**Who needs it and why**
- Research groups and a science museum that study how visitors talk with a machine.
- They need a human-shaped conversation robot on a wheeled base, with a head and two arms. It greets, listens, speaks, gestures and moves slowly among visitors.

**Body and movement**
- Height 1.2 to 1.55 m; at most 600 mm wide with arms down, for 800 mm doorways.
- At most 60 kg.
- Hands reach at least 450 mm from the shoulder. Each holds out 0.2 kg that a visitor places in it.
- Arms rise 130° forward and 80° sideways; the head nods, tilts and turns 80° each way.

**Driving and safety**
- At least 0.6 m/s on flat indoor floors, over joints of 5 mm.
- Stops within 300 mm of the stop button being pressed. The button removes all drive power at once (stop category 0).
- A raised arm must not fall freely when power goes.
- Stays upright under a 50 N push at shoulder height.
- Detects people all round at floor level.

**Power**
- 6 hours on a charge at a mean 160 W.
- 25.6 V nominal; uses the lab's 29 V, 10 A chargers.

**Must accept the lab's sensors**
- Head depth camera: 124 × 29 × 26 mm, two M4 at 95 mm.
- Two lower depth cameras: 90 × 25 × 25 mm, two M3 at 45 mm.
- Three laser scanners: 50 × 50 × 70 mm, two M3 at 40 mm.

**Volume, cost and maker**
- Three robots a year.
- At most €30,000 of bought parts and outside work per robot.
- Made by a small robotics workshop. There is no money for moulds or press tools, and no covering piece may exceed 330 mm in length, width or height.

## Design

**What the push and the arms demand**

Two loads set the design. A 50 N push at the shoulders, which I place 1,084 mm up, tips the robot with 54 N m. And 0.2 kg held out at arm's length loads every joint behind it. The rest is packaging: a narrow base, the given sensors, and covers in pieces under 330 mm.

**Staying upright on a narrow base**

The base is 488 mm across, so castors can swivel on a radius of about 205 mm. Three equally spaced castors put the tipping line 102 mm from the middle: 51 kg × 9.81 × 0.102 / 1.084 = 47 N, which fails. Five castors put it at 142 mm at the sides, 172 in front and 182 behind. The weakest direction then resists 66 N, or about 62 N with one arm held out to that side.

Weight helps here, so the floor plate is 8 mm steel, about 9 kg, with the 10 kg battery standing on it. An aluminium plate would save 6 kg but cut the resistance to about 58 N before any arm moves.

**Keeping the drive wheels on the floor**

Two driven wheels steer the robot with two motors. Bolted rigidly among five castors, they could lose grip at a floor joint. Each hub motor therefore sits on a milled swing arm with 12 mm of travel each way. The spring is 2.5 mm wire, ten coils, compressed by 30 mm, and gives 70 N. Its lever of 155 to 112 makes that 97 N at the tyre; wheel and arm add about 32 N, so each tyre carries 129 N.

The pivot lies 112 mm ahead of the axle and 38 mm above the floor, so tyre load changes by only a third of the driving or braking force. Each 3.5 N m brake gives 47 N at the tyre. The two stop 51 kg at 1.8 m/s², in 0.13 m from 0.7 m/s.

**Arms at the limit of affordable servos**

Geared actuators with holding brakes at every joint would take much of the cost aim. I use two sizes of 12 V bus servo, rated 1.35 and 3.5 N m, and accept arms without brakes.

- **Shoulder roll.** The payload takes 0.2 × 9.81 × 0.464 = 0.9 N m. With the arm's own weight I estimate just under the large servo's 3.5 N m. A powered gripper is therefore out: another 82 g servo at the hand adds 0.37 N m. The claw is one rigid finger and thumb.
- **Shoulder pitch.** It lifts the same arm plus the shoulder, so the same servo drives through 32 and 56 teeth. That gives 3.5 × 1.75 = 6.1 N m and leaves the axis free for a hollow shaft that carries the arm's leads. The 195° range turns the servo 341°, inside one turn of its absolute encoder. A 2:1 ratio would need 390° and lose its place.
- **Elbow and twist.** The payload takes 0.5 N m. Forearm and claw, about 0.6 kg centred 0.13 m out, take about 0.8. That is 1.3 against 1.35 N m.
- **Wrist.** The load lies almost on its axis.

**One joint module, used seven times**

Twist, elbow, wrist and neck yaw hang their load on one side of the joint, where it would bend a servo's own output. They share a module: a small servo, a milled block, and a turned hub in a 20 × 31 × 5 crossed-roller bearing. The bearing alone places the hub along its axis, and a chosen shim fills the gap to the servo's horn. The same block and hub then serve 21 modules a year.

Shoulder roll, neck pitch and neck roll are held at both ends, so a cheap 688 ball bearing opposite the horn is enough.

**A head that nods, tilts and turns about one point**

The three neck axes cross in one point inside a gimbal ring. A head of about 1.7 kg centred 60 mm above it needs 1.7 × 9.81 × 0.06 × sin 45° = 0.7 N m at full nod, against 1.35. Rubber-sleeved pins end nod and tilt, so the unpowered head rests on them and, unless it is both turned and tilted, not on its shell. The 124 mm camera sits across the forehead on a printed frame.

**Seeing all round without a turret**

A scanner on top of the base would be blocked by the body behind it. Two scanners stand diagonally opposite in the base and look out through the 43 mm gap between its rim and the skirt's hem. The third sits in the chest. The two lower depth cameras share a scoop in the front of the base.

**A column inside, covers outside**

A 40 × 40 aluminium slot profile rises from the deck to the chest. A 50 N push puts 43 N m on its foot, about 6 MPa. Its slots hold every bracket without drilling. A load-bearing skirt could not come off for service while the torso stood on it.

**Making three a year without tools**

Half the skirt is 665 mm high, twice the limit of 330. It is divided into seven panels per half, printed in nylon powder and bonded along flanges. The base drum is six sectors. Printing asks for walls of 2 to 3 mm, at least 0.3 mm of play across inserted parts, and metal threads pressed in by heat.

Plates are laser-cut, and bent where they need feet or tabs. Bearing seats are milled, turned or reamed, with aligned bores cut in one set-up. Only the shoulder gears are hobbed, from steel bought already toughened.

**Power and stopping**

The 25.6 V, 45 Ah battery feeds separately fused rails. All servos stalled draw 4 × 4.4 + 9 × 2.3 = 38 A, within the 40 A converter. A two-channel safety relay cuts wheels and servos together. A board in the chest then shorts the servos' supply, so their motors resist movement.

Cables climb before and behind the column, gripped by combs, and have slack where they cross a joint.

**Assembly and service**

The order is floor plate with wheels and battery, column with electronics, base cover, bumper, skirt halves, chest, neck, head, arms, and last the bib and back shell. The battery slides out backward behind a hatch that carries no wiring. A hold-to-run button frees the wheel brakes for pushing.

**Check against the brief**

- **Height:** met, 1,383 mm of 1,200 to 1,550.
- **Width:** met, 488 mm at the base and about 496 mm across the arms as posed; the wider castor circle makes it 538 mm, of 600 allowed.
- **Mass:** met by estimate, 51 kg of 60, or about 54 kg once the wider base adds 2.5 kg of floor plate and a little to the covers and bumper.
- **Reach:** met, about 508 mm against 450.
- **Payload:** to be tested. Roll and elbow servos work close to their rating, so the arm must be weighed and its holding time measured. If they overheat, it needs lighter parts or larger servos; whether brief gestures would do is for the buyer to say.
- **Arm and head movement:** met at 150°, 90° and 90°, against 130°, 80° and 80°; the head nods 45° up and 25° down, and tilts 20°. With the head turned and tilted, the upward nod is held to 38°.
- **Speed:** met, 0.7 m/s against 0.6.
- **5 mm joints:** to be tested. Two castors need up to 82 N, or 92 N at the 54 kg that the wider base brings. The tyres, whose load shifts with their pull, give about 194 N forward and 2 × 129 × 0.6 / 1.2 = 129 N in reverse at a friction of 0.6. Wheel springs of 47 N would leave 97 N in reverse, against up to 103 N at the castors, and the robot would stick.
- **Stopping:** to be tested. 0.13 m plus relay and brake delay, which must stay under (0.30 − 0.14) / 0.7 = 0.23 s, and the tyres need a friction of 47 / (129 − 16) = 0.42; on 47 N springs they would need 0.58. At 54 kg the distance becomes 0.14 m.
- **Stop category 0:** met by the circuit: the button drops a relay whose instant outputs cut wheels and servos.
- **Arms on power loss:** to be tested. I estimate they sink at 25° a second in pitch and 60° in roll under their own weight; the test must add the 0.2 kg.
- **50 N push:** missed, and to be tested once the base is wider. About 62 N tips the robot by calculation, but castors that happen to trail 18 mm inward leave 51 × 9.81 × (0.142 − 0.018) / 1.084 − 4 = 53 N, which is too close to trust. The firm wheel springs also let one castor lift at (51 × 9.81 − 2 × 129) × 0.142 / 1.084 − 4 = 28 N. The castor circle must grow from 205 to 230 mm, for 51 × 9.81 × (0.160 − 0.018) / 1.084 − 4 = 62 N at worst; the base then measures about 538 mm. One castor will still lift at (54 × 9.81 − 2 × 129) × 0.160 / 1.084 − 4 = 36 N, and the robot then leans about 2° until a swing arm meets its buffer; the test must show that it stops there.
- **Detection all round:** to be tested. Past the collar the base scanners' views meet 197 × 165 / √(197² − 165²) = 302 mm from the middle, 58 mm off the cover; if a leg can hide nearer in, they must move outward.
- **Run time:** met with a new battery. Driving ends with a tenth of the charge left, after 25.6 × 45 × 0.9 / 160 = 6.5 h; with 40 Ah it would end at 5.8 h, so a pack aged below 42 Ah must be replaced. The larger battery is 31 mm longer, not taller, since the cables pass 1 mm above its strap. Each end takes half of that, because at the rear alone its corners would run into the base cover's collar.
- **Voltage, charger and sensor fits:** met for the 25.6 V pack, and for cameras and scanners, seated to the given sizes and screw pitches. The 29 V, 10 A charge socket fits, but its 10 A fuse would run at full rating for hours and must be larger.
- **No moulds, covers under 330 mm:** met; the longest is the bib, about 293 mm.
- **Cost:** not costed. Quotes for parts, prints and machining must be added up against the €30,000 before release. Bus servos, the shared module and tool-free covers serve it.

The bumper hoop is rigid and protects only at creeping speed, so the controller keeps to 0.15 m/s near people and in reverse. Fed from behind the main breaker, the release button would be dead whenever that is off, and the wheel brakes would stay shut. Pushed at the shoulder the robot would then tip first. A thin third core in the breaker's lead therefore feeds the button from ahead of the breaker, through its own 2 A fuse. That core stays live with the breaker off, so the battery is unplugged before any work inside.

The model that follows still lacks the larger charge fuse and the wider castor circle. Floor plate, base cover, bumper, scanners, cameras and their leads all have to be redrawn round it, and this holds up release.

design.py (build123d, millimetres) builds the pieces and their assembly, and ends with product, the parts list, where each made piece names the folder of its shop programs. Part 1 of 5:

FILE: design.py
"""02e, a conversation robot on a wheeled base. +x is its left, -y its front."""
import math
from contextlib import contextmanager
from functools import cache

from build123d import *


UP, DOWN, FRONT, BACK, OUT, IN = (0, 0, 1), (0, 0, -1), (0, -1, 0), (0, 1, 0), (1, 0, 0), (-1, 0, 0)
BOTH = (1, -1)
CUT, KEEP = Mode.SUBTRACT, Mode.INTERSECT


def seat(x, y, z, way=UP):
    """Where a screw's head bears; way points from the work to the head."""
    return Location(Plane((x, y, z), z_dir=way))


def socket(x, y, z, way):
    """The mouth of a socket in an upright face, or at a board's edge."""
    return Location(Plane((x, y, z), x_dir=Vector(way).cross(Vector(UP)), z_dir=way))


def ring_of(count, circle, z, first=0, way=UP):
    turns = [math.radians(first + 360 * k / count) for k in range(count)]
    return [seat(circle / 2 * math.cos(t), circle / 2 * math.sin(t), z, way) for t in turns]


def round_base(angle, radius, z, way=UP):
    """A seat at an angle from straight ahead, toward the robot's left."""
    return Rot(0, 0, angle) * seat(0, -radius, z, way)


def sunk(seats, depth):
    return [s * Pos(0, 0, -depth) for s in seats]


def within(frame, seats):
    return [frame * s for s in seats]


def from_behind(seats, depth):
    """The same holes, entered at the far face."""
    return [s * Rot(180, 0, 0) for s in sunk(seats, depth)]


def mirrored(half):
    """A whole outline from its right half."""
    return [*half, *((-u, v) for u, v in reversed(half) if u)]


# ---- Screws: ISO metric coarse
PITCH = {2: 0.4, 2.5: 0.45, 3: 0.5, 4: 0.7, 5: 0.8, 6: 1, 8: 1.25}
CLEAR = {2: 2.4, 2.5: 2.9, 3: 3.4, 4: 4.5, 5: 5.5, 6: 6.6, 8: 9}
CAP_HEAD = {2: 3.8, 2.5: 4.5, 3: 5.5, 4: 7, 5: 8.5, 6: 10, 8: 13}
BUTTON_HEAD = {2.5: (4.7, 1.4), 3: (5.7, 1.65), 4: (7.6, 2.2), 5: (9.5, 2.75), 6: (10.5, 3.3)}
HEX_KEY = {2: 1.5, 2.5: 2, 3: 2.5, 4: 3, 5: 4, 6: 5, 8: 6}
SUNK_HEAD = 6.72  # ISO 10642 M3
INSERT = {3: 5, 4: 6}  # lengths of the heat-set inserts
LEAD_IN, PRINT_PLAY = 0.5, 0.4  # play on a diameter in sintered nylon
EDGE_BREAK = 0.3  # round the floor plate and the deck

# ---- Ball and crossed-roller bearings: bore, outside, width, outside of the inner ring
BEARING = {"688": (8, 16, 5, 10.6), "2005": (20, 31, 5, 26.2), "6806": (30, 42, 7, 33.8)}
BEARING_BORE = {size: BEARING[size][1] + fit for size, fit in (("688", -0.01), ("6806", -0.02), ("2005", 0.01))}  # M7; H7 under a retainer
JOURNAL = {size: ring[0] + (0.01 if ring[1] > 20 else 0.005) for size, ring in BEARING.items()}  # k5
DOWEL_OVER, DOWEL_UNDER = 0.012, 0.02  # m6 pins, pressed into holes from undersize dowel reamers

# ---- Bus servos: output along +z from the front face, nose toward +x
SMALL = dict(nose=11.5, tail=35.5, half=14.5, deep=34, holes=(8, -32), apart=11, horn=20.5, proud=2, circle=16, screw=2)
LARGE = dict(nose=14, tail=45, half=17, deep=44, holes=(10.5, -41.5), apart=13.5, horn=26, proud=4, circle=22, screw=2.5)
HORN_SUNK, CASE_THREAD = 3, 6
SERVO_SOCKET, SOCKET = (-20, -24), (10, 5, 2)  # x, z of the bus socket in each flank; width, height and depth of a socket
LARGE_FLANK_HOLES = [(-4, -30), (-36, -14)]

# ---- Joint module of twist, elbow, wrist and neck yaw, in the small servo's coordinates
BLOCK_X, BLOCK_HALF, BLOCK_H, BLOCK_CORNER = (-37, 26), 22, 13, 5  # the height includes the retainer
RETAINER_T, RETAINER_TAIL, RETAINER_HALF, RETAINER_BORE = 3, -27, 21.5, 28
BLOCK_TOP = BLOCK_H - RETAINER_T
BLOCK_FLOOR, BLOCK_RELIEF_D, BLOCK_TAIL_SEAT, BLOCK_SPOT_D = 1.5, 28.5, 8, 5
BLOCK_HORN_D = SMALL["horn"] + 0.1  # bored with the bearing seat, it centres the servo by its horn
BLOCK_SIDE_SEATS = [seat(x, s * BLOCK_HALF, BLOCK_H / 2, (0, s, 0)) for s in BOTH for x in (17, -25)]
BLOCK_FACE_SEATS = [seat(x, s * 7, BLOCK_H) for s in BOTH for x in (22, -23)]
BLOCK_CASE_SEATS = [seat(x, s * SMALL["apart"], z) for x, z in zip(SMALL["holes"], (BLOCK_FLOOR, BLOCK_TAIL_SEAT)) for s in BOTH]
RETAINER_SEATS = [seat(s * 10, t * 17, BLOCK_H) for s in BOTH for t in BOTH]
# The bearing alone places the hub along its axis. The gap between horn and ground stop disc is measured, and filled by a shim of 0.1 to 0.5 in steps of 0.05.
HORN_SHIM_T, HORN_SHIM_BORE, STOP_DISC_SHEET = 0.3, 8, 3
STOP_DISC_D, STOP_TRAVEL, ELBOW_STOP_TRAVEL, ELBOW_MIDDLE = 22, 93, 63, 60  # degrees each way; the bend at the middle of the elbow's travel
HUB_FACE, HUB_D, HUB_COLLAR_D, HUB_PILOT, HUB_SPOT_D = 23, 32, 24, (8, 2), 4.2
HUB_HORN_SEATS = ring_of(4, SMALL["circle"], 10.5, 45)
HUB_SEATS = ring_of(6, 24, HUB_FACE)
HUB_THREAD, SIDE_THREAD, EDGE_THREAD, ROOT_THREAD = 6, 7, 9, 10  # depths

# ---- Chassis
FLOOR_R, FLOOR_Z, FLOOR_T = 238, 64, 8
FLOOR_TOP = FLOOR_Z + FLOOR_T
FLOOR_WELLS = [(162, -84, 84), (104, -48, 27), (82, -12, 12)]  # for wheel, swing arm and motor lead: inner x, front and rear y
WHEEL_D, WHEEL_W, TRACK = 150, 46, 380
AXLE_D, AXLE_PLAY, AXLE_FLATS, AXLE_END, AXLE_PITCH, AXLE_NUT = 16, 0.03, 12, -30, 1.5, (24, 8)
# Five castors stand as far out as the bumper and the clevises let them swivel. The lines between them lie 142 from the middle at the sides, 172 in front
# and 182 behind, so at the shoulder it takes 28 N to lift a castor and about 62 N to tip the robot.
CASTOR_R, CASTOR_ANGLES = 205, (33, -33, 125, -125, 180)
CASTORS = [Pos(round_base(a, CASTOR_R, 0).position) for a in CASTOR_ANGLES]
CASTOR_WHEEL_D, CASTOR_TRAIL, CASTOR_PLATE, CASTOR_T = 50, 18, 42, 2.5
CASTOR_SEATS = [seat(x * 16, y * 16, FLOOR_Z - CASTOR_T, DOWN) for x in BOTH for y in BOTH]
# The swing arm's origin is on the axle. Its pivot lies low and far ahead, so a tyre's load changes by only a third of its pull.
SWING_X, SWING_W, SWING_PIVOT, SWING_BAR, SWING_ROUND = 138, 32, (-112, -37), 22, 6.5
SWING_BOSS, SWING_CHAMFERS = (-36, 18), (14, 30)  # front and rear face; upper and lower chamfer
SWING_END, SWING_TAIL = 62, (23, 33)
SWING_SPRING, SWING_BUMP = 43, -62  # the two buffers give the wheel 12 mm each way
SWING_SEAT_D, SWING_SEAT_DEEP, SWING_SLOT = 28.6, 2, (44, 25, 10)  # the slot's middle, length and width
TORQUE_T, TORQUE_PLATE, TORQUE_THREAD = 3, ((-34, 15), 17), 11
TORQUE_SEATS = [seat(-SWING_W / 2 - TORQUE_T, -26, s * 9, IN) for s in BOTH]
BUSH_D, PIVOT_D, PIVOT_PLAY, PIVOT_PRESS, PIVOT_HEAD, CLIP_GROOVE = 12, 8, 0.04, 0.03, (12, 2), (6, 0.75)
CLEVIS_T, CLEVIS_GAP, CLEVIS_W = 4, 33, 28
CLEVIS_SEATS = [seat(s * 6.5, t * 8, 0, DOWN) for s in BOTH for t in BOTH]
SPRING_D, SPRING_WIRE, SPRING_FITTED, SPRING_FREE, SPRING_COILS = 28, 2.5, 85, 115, 10
SPRING_Z = WHEEL_D / 2 + SWING_TAIL[1] - SWING_SEAT_DEEP
SPRING_POST_D, SPRING_GUIDE, SPRING_CAP = 8, (22.4, 5), (30, 4)
BUFFER_D, BUFFER_H = 24, 8
BATTERY = (160, 281, 108)  # its upper corners just clear the base cover's collar
BATTERY_PLUG = socket(5, BATTERY[1] / 2 + 8, 53, BACK)
STRAP_T, STRAP_W, STRAP_FOOT, STRAP_Y = 2, 30, 24, 70
STRAP_SEATS = [seat(s * (BATTERY[0] / 2 + 16), 0, STRAP_T) for s in BOTH]
STRAP_PAD, PAD_SQUEEZE = (140, 25, 3), 0.6
BATTERY_STOP = (120, 10, 10)
BATTERY_STOP_Y = (BATTERY[1] + BATTERY_STOP[1]) / 2 + 0.5
BATTERY_STOP_SEATS = [seat(s * 48, 0, BATTERY_STOP[2]) for s in BOTH]
POSTS, POST_D, POST_THREAD = [(x * 103, y * 108) for x in BOTH for y in BOTH], 16, 14

# ---- Bumper
BUMPER_R, BUMPER_TOP, BUMPER_H, BUMPER_ANGLE = (244, 255), 54, 12, 66
BUMPER_MID = sum(BUMPER_R) / 2
BUMPER_ARM_ANGLE, BUMPER_ARM = 47, (216, 32, 5)  # inner radius, width, thickness
BUMPER_ARM_SEATS = [seat(s * 9, -r, BUMPER_ARM[2]) for r in (BUMPER_MID, 224) for s in BOTH]
BUMPER_SPACER = (16, FLOOR_Z - BUMPER_TOP - BUMPER_ARM[2])  # width and thickness
SPLICE_SEATS = [round_base(s * 2.2, BUMPER_MID, 0) for s in BOTH]
SPLICE = (44, 10, 5)
EDGE_T, LIGHT_R, LIGHT_ANGLE = 7, (233, FLOOR_R), 55

# ---- Base cover
BASE_R, BASE_BOTTOM, BASE_RIM, BASE_TOP, BASE_WALL = 244, FLOOR_Z, 182, 177, 3
COLLAR_R, COLLAR_TOP, SEAM = 165, 222, 0.5
BASE_SPLIT = 33  # each half is three sectors that fit the printer, and the front three are bonded
LUG_R, NOSE_LUGS, SIDE_LUGS, LUG_W, LUG_H = 226, (-20, 20), (64, 40), 14, 10
TAIL_ANGLES, TAIL_GRIP, TAIL_THREAD = (-28, -10, 10, 28), 5.5, 12  # the battery hatch is screwed to the floor plate's edge
BASE_SLOT, BASE_SLOT_AT = (16, 3), Rot(0, 0, 66) * socket(0, -BASE_R, 170, FRONT)  # under the rim, beside the scanner
TAIL_SEATS = [round_base(a, FLOOR_R + TAIL_GRIP, FLOOR_Z + FLOOR_T / 2, FRONT) for a in TAIL_ANGLES]
# The scoop in the front, at its back and at its mouth: y, floor, half widths at floor and rim
SCOOP = [(-203, 120, 52, 84), (-246, 90, 62, 127)]
SCOOP_BLEND = 6
SCOOP_SLOPE = math.degrees(math.atan2(SCOOP[0][1] - SCOOP[1][1], SCOOP[0][0] - SCOOP[1][0]))
BASE_CAMERA = (90, 25, 25, 45)  # RealSense D435: width, height, depth, M3 pitch
BASE_CAMERAS = [Pos(0, SCOOP[0][0], 137) * Rot(90, 0, 0), Pos(0, (SCOOP[0][0] + SCOOP[1][0]) / 2, (SCOOP[0][1] + SCOOP[1][1]) / 2) * Rot(SCOOP_SLOPE, 0, 0)]
SCANNER_W, SCANNER_BODY, SCANNER_H, SCANNER_D, SCANNER_CAP, SCANNER_PITCH = 50, 35, 70, 42, 7, 40  # Hokuyo UST
BASE_SCANNER = Rot(0, 0, 45) * Pos(0, -197, BASE_TOP + 1 - SCANNER_BODY)
SCANNER_LEAD = socket(14, SCANNER_W / 2, 10, BACK)
CRADLE, PLUG_WINDOW = 3, (16, 10)  # the window passes a USB-C plug
PANEL_HOLE, PANEL_PAD = 22.3, 4  # 22 mm panel fittings
# They stand in the fixed sector beside the hatch, so that no lead hangs on the hatch
BASE_FITTINGS = {name: round_base(139 - 11 * k, BASE_R - 2, FLOOR_TOP + BATTERY_PLUG.position.Z, FRONT) for k, name in enumerate(("Main breaker", "Key switch", "Charge socket"))}

# ---- Deck, spine and skirt frame
DECK_Z, DECK_T = 228, 5
DECK_TOP = DECK_Z + DECK_T
SPINE, SPINE_TOP, SPINE_BORE, SLOT = 40, 1000, 6.8, (8.2, 4.3, 20, 12.2)  # 40 x 40 profile: slot mouth, lip, width, depth
GUSSET_T, GUSSET_H, GUSSET_FOOT, FOOT_SQUARE = 4, 110, 63, 100
GUSSET_FOOT_SEATS = [seat(FOOT_SQUARE / 2, s * FOOT_SQUARE / 2, GUSSET_T) for s in BOTH]
GUSSET_SPINE_SEATS = [seat(SPINE / 2 + GUSSET_T, 0, z, OUT) for z in (35, 95)]
ANGLE_T, ANGLE_LEG, ANGLE_W = 3, 34, 32
ANGLE_RING_SEATS = [seat(SPINE / 2 + 23, s * 9, -ANGLE_T, DOWN) for s in BOTH]
ANGLE_SPINE_SEAT = seat(SPINE / 2 + ANGLE_T, 0, -23, OUT)
# Each level that carries the skirt: underside, thickness, bend radius, plate radius, face of its tabs, height of the screws
DECK, TRAY, TOP_RING = (DECK_Z, DECK_T, 7, 225, 224, 258), (385, 4, 5, 208, 195, 430), (680, 4, 5, 99, 85, 705)
TAB_HALF, TAB_SCREW_Y, TAB_GRIP, TAB_OVER = 22, 14, 8, 9
CONVERTER, CONVERTER_X = (74, 74, 32), 135
CONVERTER_SEATS = [seat(0, s * 45, 3) for s in BOTH]
CONVERTER_SOCKETS = {name: socket(x, s * CONVERTER[1] / 2, 16, (0, s, 0)) for name, x, s in (("in", 0, 1), ("enable", 22, 1), ("out", 0, -1))}
DRIVER_Y, DRIVER = -150, (116, 70, 32)
DRIVER_SEATS = [seat(s * 64, t * 22, 3) for s in BOTH for t in BOTH]
DRIVER_SOCKETS = {**{name: socket(x, DRIVER[1] / 2, 18, BACK) for name, x in (("left", 40), ("right", -40), ("edge", -26))},
                  **{name: socket(s * DRIVER[0] / 2, y, 18, (s, 0, 0)) for name, s, y in (("supply", 1, 0), ("release", -1, 25), ("CAN", -1, 10), ("stop", -1, -10))}}
POWER_BOARD, POWER_BOARD_Y, STANDOFF_H, BOARD_T, BOARD_CORNER = (160, 110), 150, 10, 1.6, 3
POWER_BOARD_HOLES = [(x * 75, y * 50) for x in (1, 0, -1) for y in BOTH]
PLUG_Z = BOARD_T + 4
POWER_PLUGS = {**{name: socket(x, -POWER_BOARD[1] / 2, PLUG_Z, FRONT) for name, x in (("light", -56), ("key", -40), ("battery", -16), ("charge", 18), ("wheels", 44))},
               **{name: socket(s * POWER_BOARD[0] / 2, y, PLUG_Z, (s, 0, 0)) for name, s, y in (
                   ("computer", -1, 10), ("release", -1, -16), ("brakes", -1, -30), ("servos", 1, 10), ("stop", 1, 35))}}
COMPUTER, COMPUTER_Y = (180, 110, 55), -115
COMPUTER_SEATS = [seat(s * 97, t * 35, 2) for s in BOTH for t in BOTH]
# Its ports stand at a plug's pitch, on both sides of the spine.
COMPUTER_ROWS = {38: ("rear scanner", "supply", "CAN", "front scanner", "lower camera", "upper camera"), 20: ("RS-485", "audio", "stop", "fan", "chest scanner", "head camera")}
COMPUTER_SOCKETS = {**{name: socket(x, COMPUTER[1] / 2, z, BACK) for z, row in COMPUTER_ROWS.items() for name, x in zip(row, (-66, -48, -30, 30, 48, 66))},
                    **{name: socket(s * COMPUTER[0] / 2, 20, 26, (s, 0, 0)) for name, s in (("left", 1), ("right", -1))}}
RELAY, RELAY_AT = (70, 50, 24), (-95, 125)
RELAY_SEATS = [seat(s * 41, 0, 2) for s in BOTH]
RELAY_SOCKETS = {name: seat(16 * (k % 4) - 24, 24 * (k // 4) - 12, RELAY[2]) for k, name in enumerate(("driver", "converter", "computer", "hub", "board", "stop", "reset"))}
FAN, FAN_H, FAN_Y = 80, 25, 140
FAN_SEATS = [seat(s * 35.75, t * 35.75, FAN_H) for s in BOTH for t in BOTH]
DUCT_Y, DUCT, DUCT_LIP = 42, (73, 31), 1.5  # cable ways before and behind the spine, and the wall of their grommets
DECK_DUCT_Y, DECK_DUCT = 79, (107, 31)
COMB_Z, COMB_T, COMB_FOOT, COMB_NOTCHES = (560, 770), 8, 4, ((-23, 4), (-12, 4), (0, 4), (12, 4), (23, 9))  # notches: x, cable
COMB_SEAT = seat(0, SPINE / 2 + COMB_FOOT, -12, BACK)

# ---- Skirt: radius at each height
SKIRT = [(236, 225), (237, 265), (235, 300), (229, 340), (222, 380), (213, 420), (203, 460), (190, 500), (175, 540), (157, 580),
         (139, 620), (122, 660), (106, 700), (90, 740), (77, 780), (69, 820), (67, 860), (67, 890)]
SKIRT_WALL, SKIRT_FLANGE = 3, 10
PANEL_X, PANEL_CENTRE_Z, PANEL_SIDE_Z, PANEL_TOP_Z = 97, 418, 485, 622
FITTING_D, FITTING_DEEP, FITTING_LENS_D = 45, 20, 26
FITTINGS = [round_base(s * 62, 210, 426, (0, -4, 1)) for s in BOTH]
SKIRT_SEAM, WAIST_SEAM_Z = (1, 0.5), 820  # width and depth of the joint lines within a panel
RESET_BUTTON = round_base(180, 164, 560, (0, -20, 9))
VENT_Z, VENT = range(280, 350, 11), (90, 5)
BAFFLE_HALF, BAFFLE_DEEP, BAFFLE_T, BAFFLE_TOP = 75, 16, 2, 376

# ---- Shoulder: origin where pitch and roll axes cross, x outward along the pitch axis
SHOULDER_AT, SHOULDER_SLOPE = (154, 0, 1084), 11
SHOULDER = Pos(SHOULDER_AT) * Rot(0, SHOULDER_SLOPE, 0)
# Rows of the shoulder cover: x, half depth, half height below and above, fullness
SHOULDER_ROWS = [(-68, 45, 45, 45, 2.9), (-40, 46, 45, 45, 3), (-6, 47, 45, 45, 3.2), (10, 46, 42, 42, 3.1), (24, 41, 35, 35, 2.8), (34, 32, 26, 26, 2.4), (41, 17, 14, 14, 2.1), (43, 6, 5, 5, 2)]
SHOULDER_WINDOW, SHOULDER_WELL_Z, SHOULDER_BRIDGE, SHOULDER_THROAT = (-56, -28, 17), 32, -19, -47
WALL = 2.5
FORK_HALF, CHEEK_T, CHEEK_HALF, CHEEK_END = 33, 5, 26, 16
ROOT_X, ROOT_HALF = (-62, -50), 29
ROOT_MID = sum(ROOT_X) / 2
COVER_SEATS = [seat(x, -41, s * 22, FRONT) for x in (ROOT_MID, 5) for s in BOTH]
CHEEK_SEATS = [seat(ROOT_MID, -FORK_HALF - CHEEK_T, s * 9, FRONT) for s in BOTH]
# Two rubber-sleeved pins in the fork end the roll; on the low stop the claw hangs clear of the skirt
ROLL_TRAVEL, ROLL_STOP_R, ROLL_PIN, ROLL_RUBBER_D, ROLL_EAR = (5, 93), 27, (5, 16), 9, [(-32, 4.5), (-30, 11), (0, 21), (0, 4.5)]
# The guide takes the arm's leads below the pitch axis, so that they stay in the dome's slot at every lift
GUIDE_T, GUIDE_HALF, GUIDE_Z, GUIDE_WALL = 3, 15, (-21, -11), 1.5
GUIDE_WAY, GUIDE_DEEP, GUIDE_BRIDGE = 10, 5, 6  # two flat leads of 8 x 2 lie on each other in it, loose
GUIDE_SEATS = [seat(ROOT_X[1] + GUIDE_T, s * 11, sum(GUIDE_Z) / 2, OUT) for s in BOTH]
ARM_SLOT = [(0, 0), (-60, -32), (-60, 60), (-6, 60)]
# Pitch drive
HOUSING_X, HOUSING_R, HOUSING_LEG, HOUSING_STEP_D = (-82, -74, -63), 29, -80, 39
SHAFT_BORE, LINER_BORE = 14, 12  # passes a servo plug beside the other lead
SHAFT_PILOT, SHAFT_COLLAR_D, SHAFT_CIRCLE, ROOT_SPOT = (16, 2), 33, 23, (6, 3.5)
# A pin in the housing runs in a groove of the root, and keeps the pitch within one turn of the servo's absolute encoder.
PITCH_RANGE, PITCH_STOP_R, PITCH_PIN, PITCH_GROOVE = (-45, 150), 25, (4, 10, 6.5), (5, 3, 197)  # pin: size and depth set; groove: width, depth, degrees
MODULE, WHEEL_TEETH, PINION_TEETH, GEAR_W, GEAR_BOSS, BACKLASH = 1, 56, 32, 8, 1, 0.08
GEAR_CENTRES = MODULE * (WHEEL_TEETH + PINION_TEETH) / 2
# The pinion runs on a needle bearing round a pin in the housing. The pin takes the tooth force and sets the mesh; the servo's screws are tightened last.
NEEDLE, PINION_PIN, PINION_SPOT = (8, 12, 8), (8, 16), (5.3, 3)
PINION_SPAN = (LARGE["proud"], LARGE["proud"] + GEAR_W)
# Its collar centres it on the horn's rim, so horn and needle bearing turn about one axis: outside, length, bore, lead-in
PINION_COLLAR_D, PINION_COLLAR, PINION_RECESS_D, PINION_MOUTH = 29, 2.5, LARGE["horn"] + 0.02, 0.3
PITCH_SERVO = Pos(-95, 0, -GEAR_CENTRES) * Rot(0, 90, 0) * Rot(0, 0, 180)
HOUSING_SIDE_SEATS = [seat(sum(HOUSING_X[:2]) / 2, s * SPINE / 2, z, (0, s, 0)) for s in BOTH for z in (-42, -70)]
YOKE_FACE, YOKE_R, YOKE_Z, YOKE_BOTTOM, YOKE_WALL = -71, 51, 1097, 1040, 3
YOKE_LIP = [(-7, -1.5), (-2, -1.5), (2.5, 1), (2.5, 3), (-1, 3)]  # flares over the shoulder: out from the face, and up from the rim
YOKE_LIP_FADE = 22  # degrees below the axis at which the lip has sunk into the yoke's flanks
YOKE_SEATS = [seat(YOKE_FACE, s * 12, -33, OUT) for s in BOTH]

# ---- Upper arm: origin at the shoulder, hanging along -z
ARM_R, TONGUE_HALF, TONGUE_FOOT, TWIST_SEAM, ELBOW_DROP = 45, 32, -50, (-103, -105), 200
ARM_PLATE_T, ARM_PLATE_R, ARM_PLATE_FOOT = 3, 21, (-23, 31, -96)
ARM_PLATE_NOTCH = (12, (-66, -52))  # for the twist servo's plugs
ROLL_SERVO = Location(Plane((0, -BLOCK_HALF, 0), x_dir=UP, z_dir=FRONT))
TWIST_MODULE = Pos(0, 0, -83) * Rot(0, 180, 0)
ARM_COVER_SEATS = [seat(s * 11, -28.5, -24, FRONT) for s in BOTH]
SPACER_D, STUD_COLLAR_D, STUD_PILOT, SLEEVE_BORE = 28, 10.5, (6, 2.5), 4.3

# ---- Elbow and forearm: origin on the elbow axis
BARREL_R, BARREL_HALF, BARREL_EDGE, ELBOW_NECK, ELBOW_CHAMFER = 38, 26, 1.5, 28, (42, 75)
ELBOW_MODULE = Pos(BARREL_HALF - WALL - BLOCK_H, 0, 0) * Rot(0, 90, 0)
LINK_T, LINK_END, LINK_WAIST, LINK_HEAD, FLANGE_T, FLANGE_BACK = 3, -23, 52, 12, 6, -18
LINK_TOP = ELBOW_DROP + TWIST_MODULE.position.Z - HUB_FACE
ELBOW_COVER_SEATS = [seat(-11, s * 35, 85, IN) for s in BOTH]
ELBOW_CABLE_Y, ELBOW_CABLE_WAY = 30.5, (13, 7)  # passes a servo plug
DISC_X, DISC_SEAT, DISC_BLEND = (28, 46), 7, 12
# The wrist's lead rolls in a channel in the disc's upper half. The lower half carries the forearm and is solid, but for a tunnel for either side
DISC_CHANNEL, CHANNEL_DEEP, CHANNEL_FOOT = (19, 35), 13, -8
TUNNEL, TUNNEL_ENDS = (10.5, 6), ((24, -3), (5.5, -60))  # passes a servo plug; y and z of its ends
# Two ribs spread the web's load into the tube, clear of the wrist module's way in
FOREARM_RIB, FOREARM_RIB_Y, FOREARM_RIB_T, WEB_FOOT = [(2, -45), (2, -54), (13, -60), (28, -94), (42, -140), (45, -140), (45, -45)], 13, 3, -56
FOREARM_TOP, FOREARM_RIDGE, FOREARM_CHAMFER, FOREARM_END, FOREARM_FLOOR, FOREARM_WALL, HATCH_END = -44, 19, -85, -209, 4, 2, -129
HATCH_SEATS = [seat(-11, s * y, z, IN) for y, z in ((35, -121), (13, -54)) for s in BOTH]
WRIST_MODULE = Pos(0, 0, FOREARM_END + FOREARM_FLOOR + BLOCK_H) * Rot(180, 0, 0)
# The claw, from the forearm's end: the finger is outside, the thumb inside
CLAW = [(25, -3), (33, -17), (39, -34), (39, -54), (34, -75), (25, -93), (19, -99), (15, -95), (24, -76), (29, -55), (24, -38), (9, -28), (-9, -27),
        (-23, -33), (-31, -45), (-33, -58), (-37, -62), (-41, -54), (-39, -34), (-32, -17), (-25, -3)]
CLAW_SIDE, CLAW_EDGE = [(21, -3), (22, -18), (14, -48), (9, -75), (6, -102)], 1.5
CLAW_SCALLOP, CLAW_ROOT_HALF = (20, 19), 18.5
# Its hollow, from the front and from the side; the powder runs out through the screw wells
CLAW_ROOM = [(24, -5), (31, -18), (36.5, -34), (37, -52), (31.5, -52), (27, -37), (19, -29), (9.5, -25), (-9.5, -24), (-24.5, -31), (-33.5, -44),
             (-38, -46), (-36.5, -34), (-30, -18), (-23.5, -5)]
CLAW_ROOM_SIDE, CLAW_BOSS = [(16.5, -5), (16.5, -30), (10, -53)], (36, 13)
CLAW_GRIP = (-3, 0, -55)

# ---- Torso. Rows: z, half width, depth to front and back
TORSO_ROWS = [(858, 90, 88, 76, 3.8), (885, 100, 93, 80, 3.2), (930, 105, 97, 85, 2.6), (1000, 106, 98, 87, 2.2), (1045, 104, 93, 85, 2.3),
              (1085, 104, 81, 78, 2.8), (1120, 98, 67, 66, 3.4), (1140, 92, 52, 44, 4), (1151, 86, 26, 26, 4)]
ARMHOLE = [(53, 1160), (57, 1128), (71, 1099), (88, 1071), (110, 1030)]
BACK_ARMHOLE = [(40, 1160), (42, 1146), (62, 1118), (62, 1160)]
HEM_CORNER = [(66, 850), (120, 850), (120, 900)]
HEM_CHAMFER, WINDOW_LAND_Y = 2, -50  # leave a land of 1 where the hem's corners and the window's top run out of the wall
MICROPHONES = [(0, 1029), (0, 1004), *((s * x, z) for x, z in ((51, 1084), (79, 1033), (40, 1032), (57, 981), (97, 975)) for s in BOTH)]
MIC_D, MIC_PORT, MIC_H = 6, 5, 5
SHELL_SEATS = [seat(s * 96, 11, z, BACK) for s in BOTH for z in (915, 1005)]
SHELL_HOLE = 3.8  # for M3; takes up the shrinkage of both shells over the 212 between the farthest screws
STOP_BUTTON = seat(0, 86, 1040, BACK)
RELEASE_BUTTON = seat(-52, 78, 1010, (-2, 5, 0))  # frees the wheels while it is held, where a hand pushes the robot
# The audio interface is screwed to the bib, so the microphones' leads come off with it
AUDIO, AUDIO_FLANGE, AUDIO_AT = (42, 36, 20), 54, Pos(0, -84, 945) * Rot(-90, 0, 0)
AUDIO_SEATS = [seat(s * 16, t * 22, 2) for s in BOTH for t in BOTH]
# Chest frame
CHEST_T = 3
CHEST_FACE = SPINE / 2 + CHEST_T
CHEST_OUTLINE = [(63, 893), (63, 1008), (67, 1024), (75.5, 1068), (54, 1074), (36, 1092), (28, 1136)]
CHEST_SPINE_SEATS = [seat(0, -CHEST_FACE, z, FRONT) for z in (913, 989)]
CHEST_POST_X, CHEST_POST_Z = -17, (1106, 1128)
HUB_BOARD, HUB_BOARD_Z, HUB_SIDE_PLUG = (122, 84), 936, 15
HUB_BOARD_HOLES = [(s * 56, t * 37) for s in BOTH for t in BOTH]
# The hub board faces backward, so its +x is the robot's right.
HUB_PLUGS = {**{name: socket(x, HUB_BOARD[1] / 2, PLUG_Z, BACK) for name, x in (
                 ("left twist", -42), ("left roll", -28), ("neck roll", -7), ("neck pitch", 7), ("right roll", 28), ("right twist", 42))},
             **{name: socket(s * HUB_BOARD[0] / 2, HUB_SIDE_PLUG, PLUG_Z, (s, 0, 0)) for name, s in (("left pitch", -1), ("right pitch", 1))},
             **{name: socket(x, -HUB_BOARD[1] / 2, PLUG_Z, FRONT) for name, x in (("supply", -23), ("stop", -3), ("RS-485", 12))}}
SHELF_T, SHELF_TOP, SHELF_LIP, SHELF_HALF = 3, 1059, (-84, 1041), 25
SHELF_SEATS = [seat(s * 14, -CHEST_FACE - SHELF_T, 1010, FRONT) for s in BOTH]
HOLDER_W, HOLDER_H, HOLDER_FLOOR, HOLDER_CORNER, HOLDER_Y, WINDOW_TOP = 55, 44, 6, 3, -68, 1140
BIB_SEATS, BIB_WELL_D = [seat(s * 17, -89, 1048, FRONT) for s in BOTH], 9

# ---- Neck
NECK = Pos(0, 15, 1222)
NECK_COVER, NECK_COVER_Z, NECK_COLLAR, NECK_COVER_EDGE = (41, 41, 15), (-60, -22), (26, 22, -76), 1.5
NECK_POST_T, NECK_POST_HALF, NECK_POST_TOP, NECK_POST_KNEE = 8, 15, 14, -86
NECK_POST_X = (CHEST_POST_X - NECK_POST_T / 2, CHEST_POST_X + NECK_POST_T / 2)
NECK_COVER_SEATS = [seat(-28, s * 9, -45, IN) for s in BOTH]
NOD_SERVO = Location(Plane((NECK_POST_X[1] + SMALL["deep"], 0, 0), x_dir=UP, z_dir=OUT))
RING_HALF, RING_WALL, RING_Y, RING_H, RING_CORNER, RING_STEP_D = 23, 6, (-24, 34), 24, 4.5, 14
TILT_PLATE_T = 3
TILT_SERVO = Location(Plane((0, RING_Y[1] + TILT_PLATE_T + SMALL["deep"], 0), x_dir=DOWN, z_dir=BACK))
TILT_PLATE_SEATS = [seat(s * (RING_HALF + RING_WALL / 2), RING_Y[1] + TILT_PLATE_T, t * 6, BACK) for s in BOTH for t in BOTH]
NECK_FORK_T, NECK_FORK_BEND, NECK_FORK_HALF, NECK_FORK_TOP = 5, 7, 17, 47
NECK_FORK_Y = (RING_Y[0] - RING_WALL - 3, TILT_SERVO.position.Y + SMALL["proud"])
NECK_SLEEVE_L, SLEEVE_HEAD = 8, 1
# Rubber-sleeved pins end the nod and the tilt. Two in the post meet the ring's underside, so far ahead of and behind the axis; two in the fork meet its top.
NOD_RANGE, NOD_STOP_ARMS, TILT_TRAVEL, TILT_STOP_X = (-25, 45), (-18, 22), 20, 12
YAW_MODULE = Location(Plane((0, 0, NECK_FORK_TOP + HUB_FACE), x_dir=FRONT, z_dir=DOWN))

# ---- Head, from the neck's origin. Rows: z, half width, depth to front and back, fullness, ear, nose
HEAD_ROWS = [(-44, 16, 18, 16, 2, 0, 0), (-41, 48, 57, 48, 2, 0, 0), (-33, 69, 74, 69, 2.1, 1, 0), (-18, 85, 83, 84, 2.1, 4, 0), (3, 98, 88, 93, 2.1, 8, 0),
             (24, 103, 91, 97, 2, 12, 1), (38, 104, 91, 98, 2, 15, 12), (54, 103, 91, 99, 2.1, 18, 8), (72, 100, 91, 97, 2.3, 18, 4), (83, 97, 90, 95, 2.5, 11, 1),
             (95, 92, 89, 91, 2.8, 3, 0), (112, 84, 86, 84, 3.4, 0, 0), (132, 69, 79, 69, 3.6, 0, 0), (147, 49, 59, 50, 2.8, 0, 0), (157, 27, 33, 28, 2.2, 0, 0), (161, 7, 8, 8, 2, 0, 0)]
HEAD_TURNS = [6, 13, 21, 31, 43, 55, 67, 78, 88, 98, 108, 122, 140, 160]
EAR_TURN, EAR_SPREAD, NOSE_SPREAD = 93, 24, 7.5
HEAD_WALL, HEAD_SPLIT = 3, 7
HEAD_OPENING = (77, -72, 84)  # half width, front and back of the oval round the neck; its rim swings past the neck cover's corners
EAR_CREASE, CREASE_R = [(-3, 93, -0.5), (-11, 84, 0.7), (-17, 70, 1.2), (-20, 50, 1.2), (-22, 30, 1.1), (-28, 12, 0.6), (-35, -1, -0.5)], 5  # y, z and depth
FACE = [(0, 37), (4, 42), (9, 55), (17, 72), (29, 84), (45, 87), (63, 81), (76, 66), (81, 47), (77, 26), (65, 7), (46, -6), (24, -12), (0, -14)]
FACE_SUNK, FACE_GAP, GLUE_LINE = 1, 0.3, 0.1
FACE_PADS, FACE_PAD = [seat(x, -30, z, FRONT) for x, z in mirrored([FACE[5], FACE[8], FACE[11]])], (14, 7)
MOUTH, MOUTH_W = [(-12, 17), (0, 12), (12, 17)], 4
# The loudspeaker's flat diaphragm lies 1.5 behind a solid seat, through which the mouth is cut. The 1.1 cm3 of air before it resonate in the mouth
# at 5.5 kHz, damped by its mesh, so speech passes whole
SPEAKER_D, SPEAKER_H, SPEAKER_FACE, SPEAKER_AT = 36, 16, (30, 0.5), Pos(0, -82, 15) * Rot(-90, 0, 0)
SPEAKER_GAP, SPEAKER_EAR_T, SPEAKER_SEATS = 1, 2, [seat(s * 23, 0, 8) for s in BOTH]
EYES = [Pos(s * 44, -81.5, 48) * Rot(0, 0, s * 22) * Rot(90, 0, 0) for s in BOTH]
EYE_D, PUPIL_D, EYE_T, EYE_DEEP = 30, 11, 3, 13
EYE_BOARD, EYE_BOARD_PITCH = (34, 50), 40
EYE_PLUGS = [seat(s * 10.5, 16, 0, DOWN) for s in BOTH]
HEAD_CAMERA, HEAD_CAMERA_AT = (124, 29, 26, 95), Pos(0, -77, 119) * Rot(90, 0, 0)  # RealSense D455: width, height, depth, M4 pitch
CAMERA_RIM_R = 0.6  # the rim of the camera's slot would run out sharp at its upper corners
# Head frame
FRAME_T, FRAME_HALF, FRAME_BACK, FRAME_EAR_Y = 4, 56, 50, -14
FRAME_TOP = YAW_MODULE.position.Z - BLOCK_H
FRAME_FRONT = HEAD_CAMERA_AT.position.Y + HEAD_CAMERA[2]
FACE_SEATS = [seat(s * x, y + FRAME_T, z, BACK) for x, y, z in ((38, FRAME_FRONT, 96), (90, FRAME_EAR_Y, 65)) for s in BOTH]
SKULL_SEATS = [seat(s * x, FRAME_BACK + 7, z, BACK) for x, z in ((50, 60), (26, 118)) for s in BOTH]

POSE = {"left": (8, 8, 24, -8), "right": (9, 6, 21, 12)}
HEAD_TURN = 3


# ================================================================ Features

def block(xs, ys, zs, mode=Mode.ADD, at=Location()):
    with Locations(at * Pos(sum(xs) / 2, sum(ys) / 2, sum(zs) / 2)):
        Box(abs(xs[1] - xs[0]), abs(ys[1] - ys[0]), abs(zs[1] - zs[0]), mode=mode)


def rods(seats, d, span, mode=Mode.ADD):
    """A cylinder over a span along each seat's axis."""
    with Locations(*sunk(seats, -sum(span) / 2)):
        Cylinder(d / 2, abs(span[1] - span[0]), mode=mode)


def holes(seats, d, depth):
    rods(seats, d, (-depth, 0), CUT)


def blind_threads(seats, d, depth):
    """Tapped holes, drilled three pitches deeper than their thread."""
    holes(seats, d, depth)
    holes(seats, d - PITCH[d], depth + 3 * PITCH[d])


def insert_holes(seats, d):
    holes(seats, d + 1, INSERT[d] + 2.5)


def screw_wells(seats, d, grip, hole=None):
    """A clearance hole under each seat, and a counterbore over it."""
    holes(seats, hole or CLEAR[d], grip + 1)
    rods(seats, CAP_HEAD[d] + 1, (0, 90), CUT)


def mouths(seats, d):
    """Lead-in chamfers of bores."""
    with Locations(*sunk(seats, LEAD_IN / 2)):
        Cone(d / 2, d / 2 + LEAD_IN, LEAD_IN, mode=CUT)


def sockets(seats):
    with Locations(*seats):
        Box(*SOCKET[:2], 2 * SOCKET[2], mode=CUT)


def both_ways(half):
    return -half, half


def outline(points, plane=Plane.XY, radius=0):
    with BuildSketch(plane) as sketch:
        Polygon(*points, align=None)
        if radius:
            fillet(sketch.vertices(), radius)
    return sketch.sketch


def rounded(xs, ys, radius, plane=Plane.XY):
    return outline([(xs[0], ys[0]), (xs[1], ys[0]), (xs[1], ys[1]), (xs[0], ys[1])], plane, radius)


def stadium(length, width, plane=Plane.XY):
    with BuildSketch(plane) as sketch:
        SlotOverall(length, width)
    return sketch.sketch


def bent_section(line, thickness, radius, plane):
    """The section of a bent sheet, from its middle line and inside radius."""
    with BuildSketch(plane) as sketch:
        with BuildLine():
            FilletPolyline(*line, radius=radius + thickness / 2)
        trace(line_width=thickness)
    return sketch.sketch


def turned(profile):
    """Revolves (diameter, z) corners about z."""
    revolve(outline([(d / 2, z) for d, z in profile], Plane.XZ), Axis.Z)


def swept_round(section, angles, mode=Mode.ADD):
    """Revolves a (radius, z) section, drawn in the XZ plane, between two angles from straight ahead."""
    revolve(Rot(0, 0, angles[0] - 90) * section, Axis.Z, angles[1] - angles[0], mode=mode)


def gear_outline(teeth, plane):
    """Involute teeth of 20 degrees, a tooth on +x."""
    pitch, pressure = MODULE * teeth / 2, math.radians(20)
    base, root, tip = pitch * math.cos(pressure), pitch - 1.25 * MODULE, pitch + MODULE
    unwound = lambda r: math.tan(a := math.acos(min(base / r, 1))) - a
    half = lambda r: (math.pi * MODULE / 2 - BACKLASH) / (2 * pitch) + unwound(pitch) - unwound(r)
    radii = [max(base, root) + (tip - max(base, root)) * (k / 4) ** 1.5 for k in range(5)]
    point = lambda r, a: (r * math.cos(a), r * math.sin(a))
    edges, step = [], 2 * math.pi / teeth
    for k in range(teeth):
        for side in BOTH:
            flank = [point(r, k * step + side * half(r)) for r in radii]
            edges.append(Edge.make_spline([Vector(p) for p in flank]))
            if root < base:
                edges.append(Edge.make_line(point(root, k * step + side * half(base)), flank[0]))
        edges.append(Edge.make_three_point_arc(*(point(tip, k * step + s * half(tip)) for s in (-1, 0, 1))))
        edges.append(Edge.make_three_point_arc(*(point(root, (k + 0.5) * step + s * (step / 2 - half(radii[0]))) for s in (-1, 0, 1))))
    return plane * Face(Wire(edges))


# ================================================================ Sculpted bodies

def smooth(rows, count):
    """Rows at even steps, on curves that pass through the given ones and never overshoot them."""
    steps = [math.hypot(b[0] - a[0], max(abs(v - u) for u, v in zip(a[1:4], b[1:4]))) for a, b in zip(rows, rows[1:])]
    rates = [[(v - u) / h for u, v in zip(a, b)] for a, b, h in zip(rows, rows[1:], steps)]
    slopes = [rates[0], *([2 * p * q / (p + q) if p * q > 0 else 0 for p, q in zip(a, b)] for a, b in zip(rates, rates[1:])), rates[-1]]
    out = []
    for i in range(count):
        s, k = i * sum(steps) / (count - 1), 0
        while k < len(steps) - 1 and s > steps[k]:
            s, k = s - steps[k], k + 1
        t, h = s / steps[k], steps[k]
        out.append([(1 + 2 * t) * (1 - t) ** 2 * a + t * (1 - t) ** 2 * h * p + t * t * (3 - 2 * t) * b + t * t * (t - 1) * h * q
                    for a, b, p, q in zip(rows[k], rows[k + 1], slopes[k], slopes[k + 1])])
    return out


def inset(rows, wall):
    """The rows of the room inside a wall."""
    out = []
    for k, row in enumerate(rows):
        a, b = rows[max(k - 1, 0)], rows[min(k + 1, len(rows) - 1)]
        lean = math.atan2(sum(b[1:4]) - sum(a[1:4]), 3 * (b[0] - a[0]))
        out.append([row[0] + wall * math.sin(lean), *(v - wall * math.cos(lean) for v in row[1:4]), *row[4:]])
    return out


def oval(half, front, back, fullness, turn):
    """A point of a section, at an angle from its front. Fullness 2 is an ellipse."""
    c, s = math.cos(math.radians(turn)), math.sin(math.radians(turn))
    reach = (abs(s) ** fullness + abs(c) ** fullness) ** (-1 / fullness)
    return half * reach * s, -(front if c > 0 else back) * reach * c


def closed_curve(points):
    """A smooth loop in two halves, which meet at the first and the middle point."""
    loop, middle = [Vector(p) for p in points], len(points) // 2
    way = lambda k: (loop[(k + 1) % len(loop)] - loop[k - 1]) / 2
    return Wire([Edge.make_spline((loop + loop)[a:b + 1], [way(a), way(b % len(loop))], parameters=list(range(b - a + 1)), scale=False)
                 for a, b in ((0, middle), (middle, len(loop)))])


def lofted(rings):
    return Solid.make_loft([closed_curve(ring) for ring in rings])


@cache
def head_body(wall=0):
    rings, turns = [], [-180, *(-t for t in reversed(HEAD_TURNS)), 0, *HEAD_TURNS]
    for z, half, front, back, fullness, ear, nose in inset(smooth(HEAD_ROWS, 40), wall):
        ring = []
        for turn in turns[5:] + turns[:5]:
            x, y = oval(half, front, back, fullness if abs(turn) < 90 else 2.1, turn)
            ring.append((x + math.copysign(ear, x) * math.exp(-((abs(turn) - EAR_TURN) / EAR_SPREAD) ** 2), y - nose * math.exp(-(turn / NOSE_SPREAD) ** 2), z))
        rings.append(ring)
    return lofted(rings)


@cache
def torso_body(wall=0):
    """With a wall, the room inside, which runs out at the hem and ends below the collar."""
    rows = smooth(TORSO_ROWS, 22)
    if wall:
        rows = inset(rows, wall)
        rows[0][0], rows[-1][0] = TORSO_ROWS[0][0] - 1, rows[-1][0] - 0.5
    return lofted([[(*oval(*row[1:], turn), row[0]) for turn in range(-90, 270, 15)] for row in rows])


@cache
def shoulder_body(wall=0):
    rows = inset(smooth(SHOULDER_ROWS, 18), wall)
    rows[0][0] = SHOULDER_ROWS[0][0] - bool(wall)
    return lofted([[(row[0], *oval(*row[1:], turn)) for turn in range(90, 450, 15)] for row in rows])


@cache
def skirt_body(wall=0):
    """With a wall, the room inside, which runs out at hem and waist."""
    points = []
    for k, (r, z) in enumerate(SKIRT):
        (r0, z0), (r1, z1) = SKIRT[max(k - 1, 0)], SKIRT[min(k + 1, len(SKIRT) - 1)]
        points.append((r - wall * math.hypot(1, (r1 - r0) / (z1 - z0)), z + bool(wall) * ((k == len(SKIRT) - 1) - (k == 0))))
    with BuildPart() as body:
        with BuildSketch(Plane.XZ):
            with BuildLine():
                Spline(*points)
                Polyline(points[-1], (0, points[-1][1]), (0, points[0][1]), points[0])
            make_face()
        revolve(axis=Axis.Z)
    return body.part


def trimmed(seats, d, span, body):
    """Bosses that end inside a sculpted wall."""
    with BuildPart() as bosses:
        rods(seats, d, span)
        add(body, mode=KEEP)
    return bosses.part


def edges_on(edges, body):
    """Those that lie in the skin of a sculpted body."""
    return [edge for edge in edges if body.shell().distance_to(edge @ 0.5) < 0.05]


def on_bib(x, z):
    """A seat on the bib's surface, square to it."""
    rows = smooth(TORSO_ROWS, 600)

    def surface(u, v):
        _, half, front, _, n = min(rows, key=lambda row: abs(row[0] - v))
        return -front * (1 - abs(u / half) ** n) ** (1 / n)

    return seat(x, surface(x, z), z, ((surface(x + 1, z) - surface(x - 1, z)) / 2, -1, (surface(x, z + 4) - surface(x, z - 4)) / 8))


ORIGIN = [Location()]
MIC_SEATS = [on_bib(x, z) for x, z in MICROPHONES]


# ================================================================ Standard parts

def hex_socket(across, z, depth):
    with BuildSketch(Plane.XY.offset(z)) as sketch:
        RegularPolygon(across / 2, 6, major_radius=False)
    extrude(sketch.sketch, -depth, mode=CUT)


def shank(d, length):
    return [(d, -length + 0.12 * d), (0.76 * d, -length), (0, -length)]


def make_cap_screw(d, length):
    with BuildPart() as screw:
        turned([(0, d), (CAP_HEAD[d] - 0.16 * d, d), (CAP_HEAD[d], 0.9 * d), (CAP_HEAD[d], 0), (d, 0), *shank(d, length)])
        hex_socket(HEX_KEY[d], d, 0.55 * d)
    return screw.part


def make_button_screw(d, length):
    head, high = BUTTON_HEAD[d]
    with BuildPart() as screw:
        with BuildSketch(Plane.XZ):
            with BuildLine():
                Polyline((head / 2, 0.15 * high), (head / 2, 0), (d / 2, 0), *((a / 2, z) for a, z in shank(d, length)), (0, high), (0.2 * head, high))
                RadiusArc((0.2 * head, high), (head / 2, 0.15 * high), 0.6 * head)
            make_face()
        revolve(axis=Axis.Z)
        hex_socket(0.8 * HEX_KEY[d], high, 0.6 * high)
    return screw.part


def make_sunk_screw(d, length):
    with BuildPart() as screw:
        turned([(0, 0), (SUNK_HEAD, 0), (d, -(SUNK_HEAD - d) / 2), *shank(d, length)])
        hex_socket(0.8 * HEX_KEY[d], 0, 1.1)
    return screw.part

def make_tube(bore, outside, span):
    with BuildPart() as tube:
        rods(ORIGIN, outside, span)
        rods(ORIGIN, bore, span, CUT)
    return tube.part


def make_insert(d):
    return make_tube(d, d + 1, (-INSERT[d], 0))


def make_inner_ring(size):
    bore, _, width, race = BEARING[size]
    with BuildPart() as ring:
        add(make_tube(bore, race, (0, width)))
        chamfer(ring.edges().filter_by(GeomType.CIRCLE).sort_by(SortBy.RADIUS)[:2], 0.3)
    return ring.part


def make_outer_ring(size):
    _, outside, width, race = BEARING[size]
    with BuildPart() as ring:
        add(make_tube(race + 0.5, outside, (0, width)))
        chamfer(ring.edges().filter_by(GeomType.CIRCLE).sort_by(SortBy.RADIUS)[-2:], 0.3)
    return ring.part


def make_hexagon(across, high, bore):
    with BuildPart() as nut:
        with BuildSketch():
            RegularPolygon(across / 2, 6, major_radius=False)
            Circle(bore / 2, mode=CUT)
        extrude(amount=high)
    return nut.part


def make_lock_nut():
    with BuildPart() as nut:
        add(make_hexagon(10, 5.2, 6))
        turned([(6, 5.2), (9.4, 5.2), (8, 7), (6, 7)])
    return nut.part


def make_standoff():
    """M3 spacer with a 5 mm stud below."""
    with BuildPart() as standoff:
        add(make_hexagon(5.5, STANDOFF_H, 3))
        rods(ORIGIN, 3, (-5, 2))
    return standoff.part


def make_slot_nut():
    """Lies behind the lips of an 8 mm slot."""
    with BuildPart() as nut:
        extrude(outline(mirrored([(7.5, 0), (7.5, -2.5), (5, -5)]), Plane.XZ), 9, both=True)
        holes(ORIGIN, 6, 5)
    return nut.part


def make_dowel(d, length):
    with BuildPart() as pin:
        rods(ORIGIN, d + DOWEL_OVER, (-length, 0))
        chamfer(pin.edges().filter_by(GeomType.CIRCLE), 0.3)
    return pin.part


def make_clip():
    with BuildPart() as clip:
        add(make_tube(CLIP_GROOVE[0], 12, (0, 0.7)))
        extrude(outline([(0, 2.6), (2, 2.6), (7, 4), (7, -4), (2, -2.6), (0, -2.6)]), 0.7, mode=CUT)
    return clip.part


# ================================================================ Bought units

def case_seats(servo, rear=False):
    seats = [seat(x, s * servo["apart"], 0) for x in servo["holes"] for s in BOTH]
    return from_behind(seats, servo["deep"]) if rear else seats


def horn_seats(servo):
    return ring_of(4, servo["circle"], servo["proud"], 45)


def flank_seats():
    return [seat(x, s * LARGE["half"], z, (0, s, 0)) for s in BOTH for x, z in LARGE_FLANK_HOLES]


def bus_sockets(servo):
    """In the two flanks and in the tail."""
    x, z = SERVO_SOCKET
    return [*(socket(x, s * servo["half"], z, (0, s, 0)) for s in BOTH), socket(-servo["tail"], 0, z, IN)]


def make_servo_case(servo):
    """Motor, gears, encoder and driver are inside."""
    with BuildPart() as case:
        extrude(rounded((-servo["tail"], servo["nose"]), both_ways(servo["half"]), 3), -servo["deep"])
        holes(ORIGIN, servo["horn"] + 0.1, HORN_SUNK + 0.05)
        holes(from_behind(ORIGIN, servo["deep"]), 10, 3)
        holes(case_seats(servo) + case_seats(servo, True) + (flank_seats() if servo is LARGE else []), 2.5, CASE_THREAD)
        sockets(bus_sockets(servo))
    return case.part


def make_servo_horn(servo):
    with BuildPart() as horn:
        rods(ORIGIN, servo["horn"], (-HORN_SUNK, servo["proud"]))
        chamfer(horn.edges().sort_by(Axis.Z)[-1], 0.3)
        holes(horn_seats(servo), servo["screw"], servo["proud"] + HORN_SUNK)
    return horn.part


def make_wheel_stator():
    """Axle, windings and brake of a hub motor; +x is outward, from the middle of the swing arm."""
    along, middle = [seat(0, 0, 0, OUT)], TRACK / 2 - SWING_X
    with BuildPart() as stator:
        rods(along, AXLE_D - AXLE_PLAY, (AXLE_END, SWING_W / 2))
        for s in BOTH:
            block((AXLE_END, 2 - SWING_W / 2), both_ways(AXLE_D), (s * AXLE_FLATS / 2, s * AXLE_D), CUT)
        rods(along, 22, (SWING_W / 2, middle))
        rods(along, 100, (middle - WHEEL_W / 2, middle + 12))
    return stator.part


def make_wheel_rotor():
    along, middle = [seat(0, 0, 0, OUT)], TRACK / 2 - SWING_X
    with BuildPart() as rotor:
        rods(along, WHEEL_D, (middle - WHEEL_W / 2, middle + WHEEL_W / 2))
        fillet(rotor.edges().filter_by(GeomType.CIRCLE), 12)
        rods(along, 100.1, (middle - WHEEL_W / 2, middle + 12.05), CUT)
        rods(along, 110, (middle + WHEEL_W / 2 - 3, middle + WHEEL_W / 2), CUT)
    return rotor.part


def make_castor_plate():
    with BuildPart() as plate:
        extrude(rounded(both_ways(CASTOR_PLATE / 2), both_ways(CASTOR_PLATE / 2), 5, Plane.XY.offset(FLOOR_Z)), -CASTOR_T)
        rods(ORIGIN, 24, (FLOOR_Z - 9, FLOOR_Z))
        holes(CASTOR_SEATS, CLEAR[4], CASTOR_T)
    return plate.part


def make_castor_fork():
    axle, low, crown = CASTOR_WHEEL_D / 2, CASTOR_WHEEL_D + 2, FLOOR_Z - CASTOR_T - 0.05
    with BuildPart() as fork:
        extrude(outline([(-13, low + 2), (13, low + 2), (CASTOR_TRAIL + 9, axle - 7), (CASTOR_TRAIL - 9, axle - 7)], Plane.YZ, 2), 11.5, both=True)
        block((-9.2, 9.2), (-20, 30), (0, low), CUT)
        rods(ORIGIN, 34, (low, crown))
        rods(ORIGIN, 24.1, (FLOOR_Z - 9.05, crown), CUT)
        rods([seat(0, CASTOR_TRAIL, axle, OUT)], 6, (-10, 10))
    return fork.part


def make_castor_wheel():
    along = [seat(0, CASTOR_TRAIL, CASTOR_WHEEL_D / 2, OUT)]
    with BuildPart() as wheel:
        rods(along, CASTOR_WHEEL_D, (-9, 9))
        fillet(wheel.edges().filter_by(GeomType.CIRCLE), 4)
        rods(along, 6.1, (-9, 9), CUT)
    return wheel.part


def make_battery():
    with BuildPart() as battery:
        extrude(rounded(both_ways(BATTERY[0] / 2), both_ways(BATTERY[1] / 2), 8), BATTERY[2])
        fillet(battery.edges().group_by(Axis.Z)[-1], 3)
        block((-10, 10), (-6, 6), (-10, 0), at=BATTERY_PLUG)  # XT60 outlet
    return battery.part


def make_cased_unit(size, seats, plugs, fins=0):
    """A sealed case on a flange."""
    half = size[0] / 2, size[1] / 2
    flange = max(half[0], seats[0].position.X + 6), max(half[1], seats[0].position.Y + 6)
    with BuildPart() as unit:
        extrude(rounded(both_ways(flange[0]), both_ways(flange[1]), 4), seats[0].position.Z)
        extrude(rounded(both_ways(half[0]), both_ways(half[1]), 3), size[2])
        if fins:
            with Locations((0, 0, size[2])), GridLocations(size[0] / (fins + 1), 0, fins, 1):
                Box(half[0] / (fins + 1), size[1], 12, mode=CUT)
        holes(seats, CLEAR[4], 4)
        sockets(plugs.values())
    return unit.part


def make_fan():
    with BuildPart() as fan:
        extrude(rounded(both_ways(FAN / 2), both_ways(FAN / 2), 4), FAN_H)
        rods(ORIGIN, FAN - 4, (0, FAN_H), CUT)
        rods(ORIGIN, 32, (0, FAN_H - 2))
        with PolarLocations(FAN / 4 + 2, 4):
            Box(FAN / 2 - 6, 4, 3, align=(Align.CENTER, Align.CENTER, Align.MIN))
        holes(FAN_SEATS, CLEAR[4], FAN_H)
    return fan.part


AUDIO_SOCKETS = {name: socket(0, s * AUDIO[1] / 2, 12, (0, s, 0)) for name, s in (("USB", 1), ("speaker", -1))}
MIC_SOCKETS = [seat(5 * column - 12.5, 7 - 14 * row, AUDIO[2]) for column in range(6) for row in range(2)]
SPEAKER_SOCKET = socket(SPEAKER_D / 2, 0, SPEAKER_H - 4, OUT)


def make_speaker():
    """In a closed box; it sounds along -z."""
    with BuildPart() as speaker:
        rods(ORIGIN, SPEAKER_D, (0, SPEAKER_H))
        extrude(stadium(2 * SPEAKER_SEATS[0].position.X + 9, 9, Plane.XY.offset(SPEAKER_SEATS[0].position.Z)), -SPEAKER_EAR_T)
        rods(ORIGIN, SPEAKER_FACE[0], (0, SPEAKER_FACE[1]), CUT)
        holes(SPEAKER_SEATS, CLEAR[3], SPEAKER_EAR_T)
        sockets([SPEAKER_SOCKET])
    return speaker.part


def make_audio_interface():
    wide, tall, high = AUDIO
    with BuildPart() as interface:
        extrude(rounded(both_ways(wide / 2), both_ways(AUDIO_FLANGE / 2), 4), 2)
        extrude(rounded(both_ways(wide / 2), both_ways(tall / 2), 3), high)
        holes(AUDIO_SEATS, CLEAR[3], 2)
        sockets(AUDIO_SOCKETS.values())
        holes(MIC_SOCKETS, 3, SOCKET[2])
    return interface.part


SCANNER_SEATS = [seat(s * SCANNER_PITCH / 2, 0, 0, DOWN) for s in BOTH]


def make_scanner():
    with BuildPart() as scanner:
        extrude(rounded(both_ways(SCANNER_W / 2), both_ways(SCANNER_W / 2), 4), SCANNER_BODY)
        turned([(0, SCANNER_BODY), (SCANNER_D + 3, SCANNER_BODY), (SCANNER_D - 3, SCANNER_H - SCANNER_CAP), (0, SCANNER_H - SCANNER_CAP)])
        holes(SCANNER_SEATS, 3, 6)
    return scanner.part


def make_scanner_lid():
    with BuildPart() as lid:
        rods(ORIGIN, SCANNER_D - 1, (SCANNER_H - SCANNER_CAP, SCANNER_H))
        fillet(lid.edges().sort_by(Axis.Z)[-1], 1.5)
    return lid.part


def camera_seats(camera):
    return [seat(s * camera[3] / 2, 0, -camera[2], DOWN) for s in BOTH]


def camera_socket(camera):
    """In the back of the head camera, and in one end of a base camera."""
    return seat(0, -4, -camera[2], DOWN) if camera is HEAD_CAMERA else socket(camera[0] / 2, 0, -camera[2] / 2, OUT)


def make_camera(camera, thread):
    """Looks along +z, from its face."""
    with BuildPart() as case:
        extrude(stadium(*camera[:2]), -camera[2])
        fillet(case.edges().group_by(Axis.Z)[-1], 2)
        extrude(stadium(camera[0] - 7, camera[1] - 7), -2, mode=CUT)
        holes(camera_seats(camera), thread, 6)
        sockets([camera_socket(camera)])  # USB-C
    return case.part


def make_camera_glass(camera, lenses):
    with BuildPart() as glass:
        extrude(stadium(camera[0] - 7, camera[1] - 7), -2)
        for x, d in lenses:
            holes([seat(x, 0, 0)], d, 1)
            rods([seat(x, 0, 0)], d / 2, (-1, -0.3))
    return glass.part


def make_dome_camera():
    with BuildPart() as camera:
        rods(ORIGIN, FITTING_LENS_D, (-FITTING_DEEP - 4, -4))
        fillet(camera.edges().sort_by(Axis.Z)[-1], 9)
    return camera.part


def make_panel_fitting(head, high, barrel, well=0):
    """Button, breaker, key switch or socket for a 22 mm hole."""
    with BuildPart() as fitting:
        rods(ORIGIN, 29, (0, 4))
        rods(ORIGIN, head, (4 if head < 29 else high - 10, high))
        fillet(fitting.edges().sort_by(Axis.Z)[-1], min(head / 6, high - 4.5))
        rods(ORIGIN, 22, (-barrel, max(high - 10, 4)))
        if well:
            holes([seat(0, 0, high)], well, 10)
    return fitting.part


def make_microphone():
    with BuildPart() as capsule:
        rods(ORIGIN, MIC_D, (-1.5 - MIC_H, -1.5))
    return capsule.part


def make_safety_edge():
    with BuildPart() as edge:
        swept_round(rounded((BUMPER_R[1], BUMPER_R[1] + EDGE_T), (-BUMPER_H, 0), 1.5, Plane.XZ), both_ways(BUMPER_ANGLE))
    return edge.part
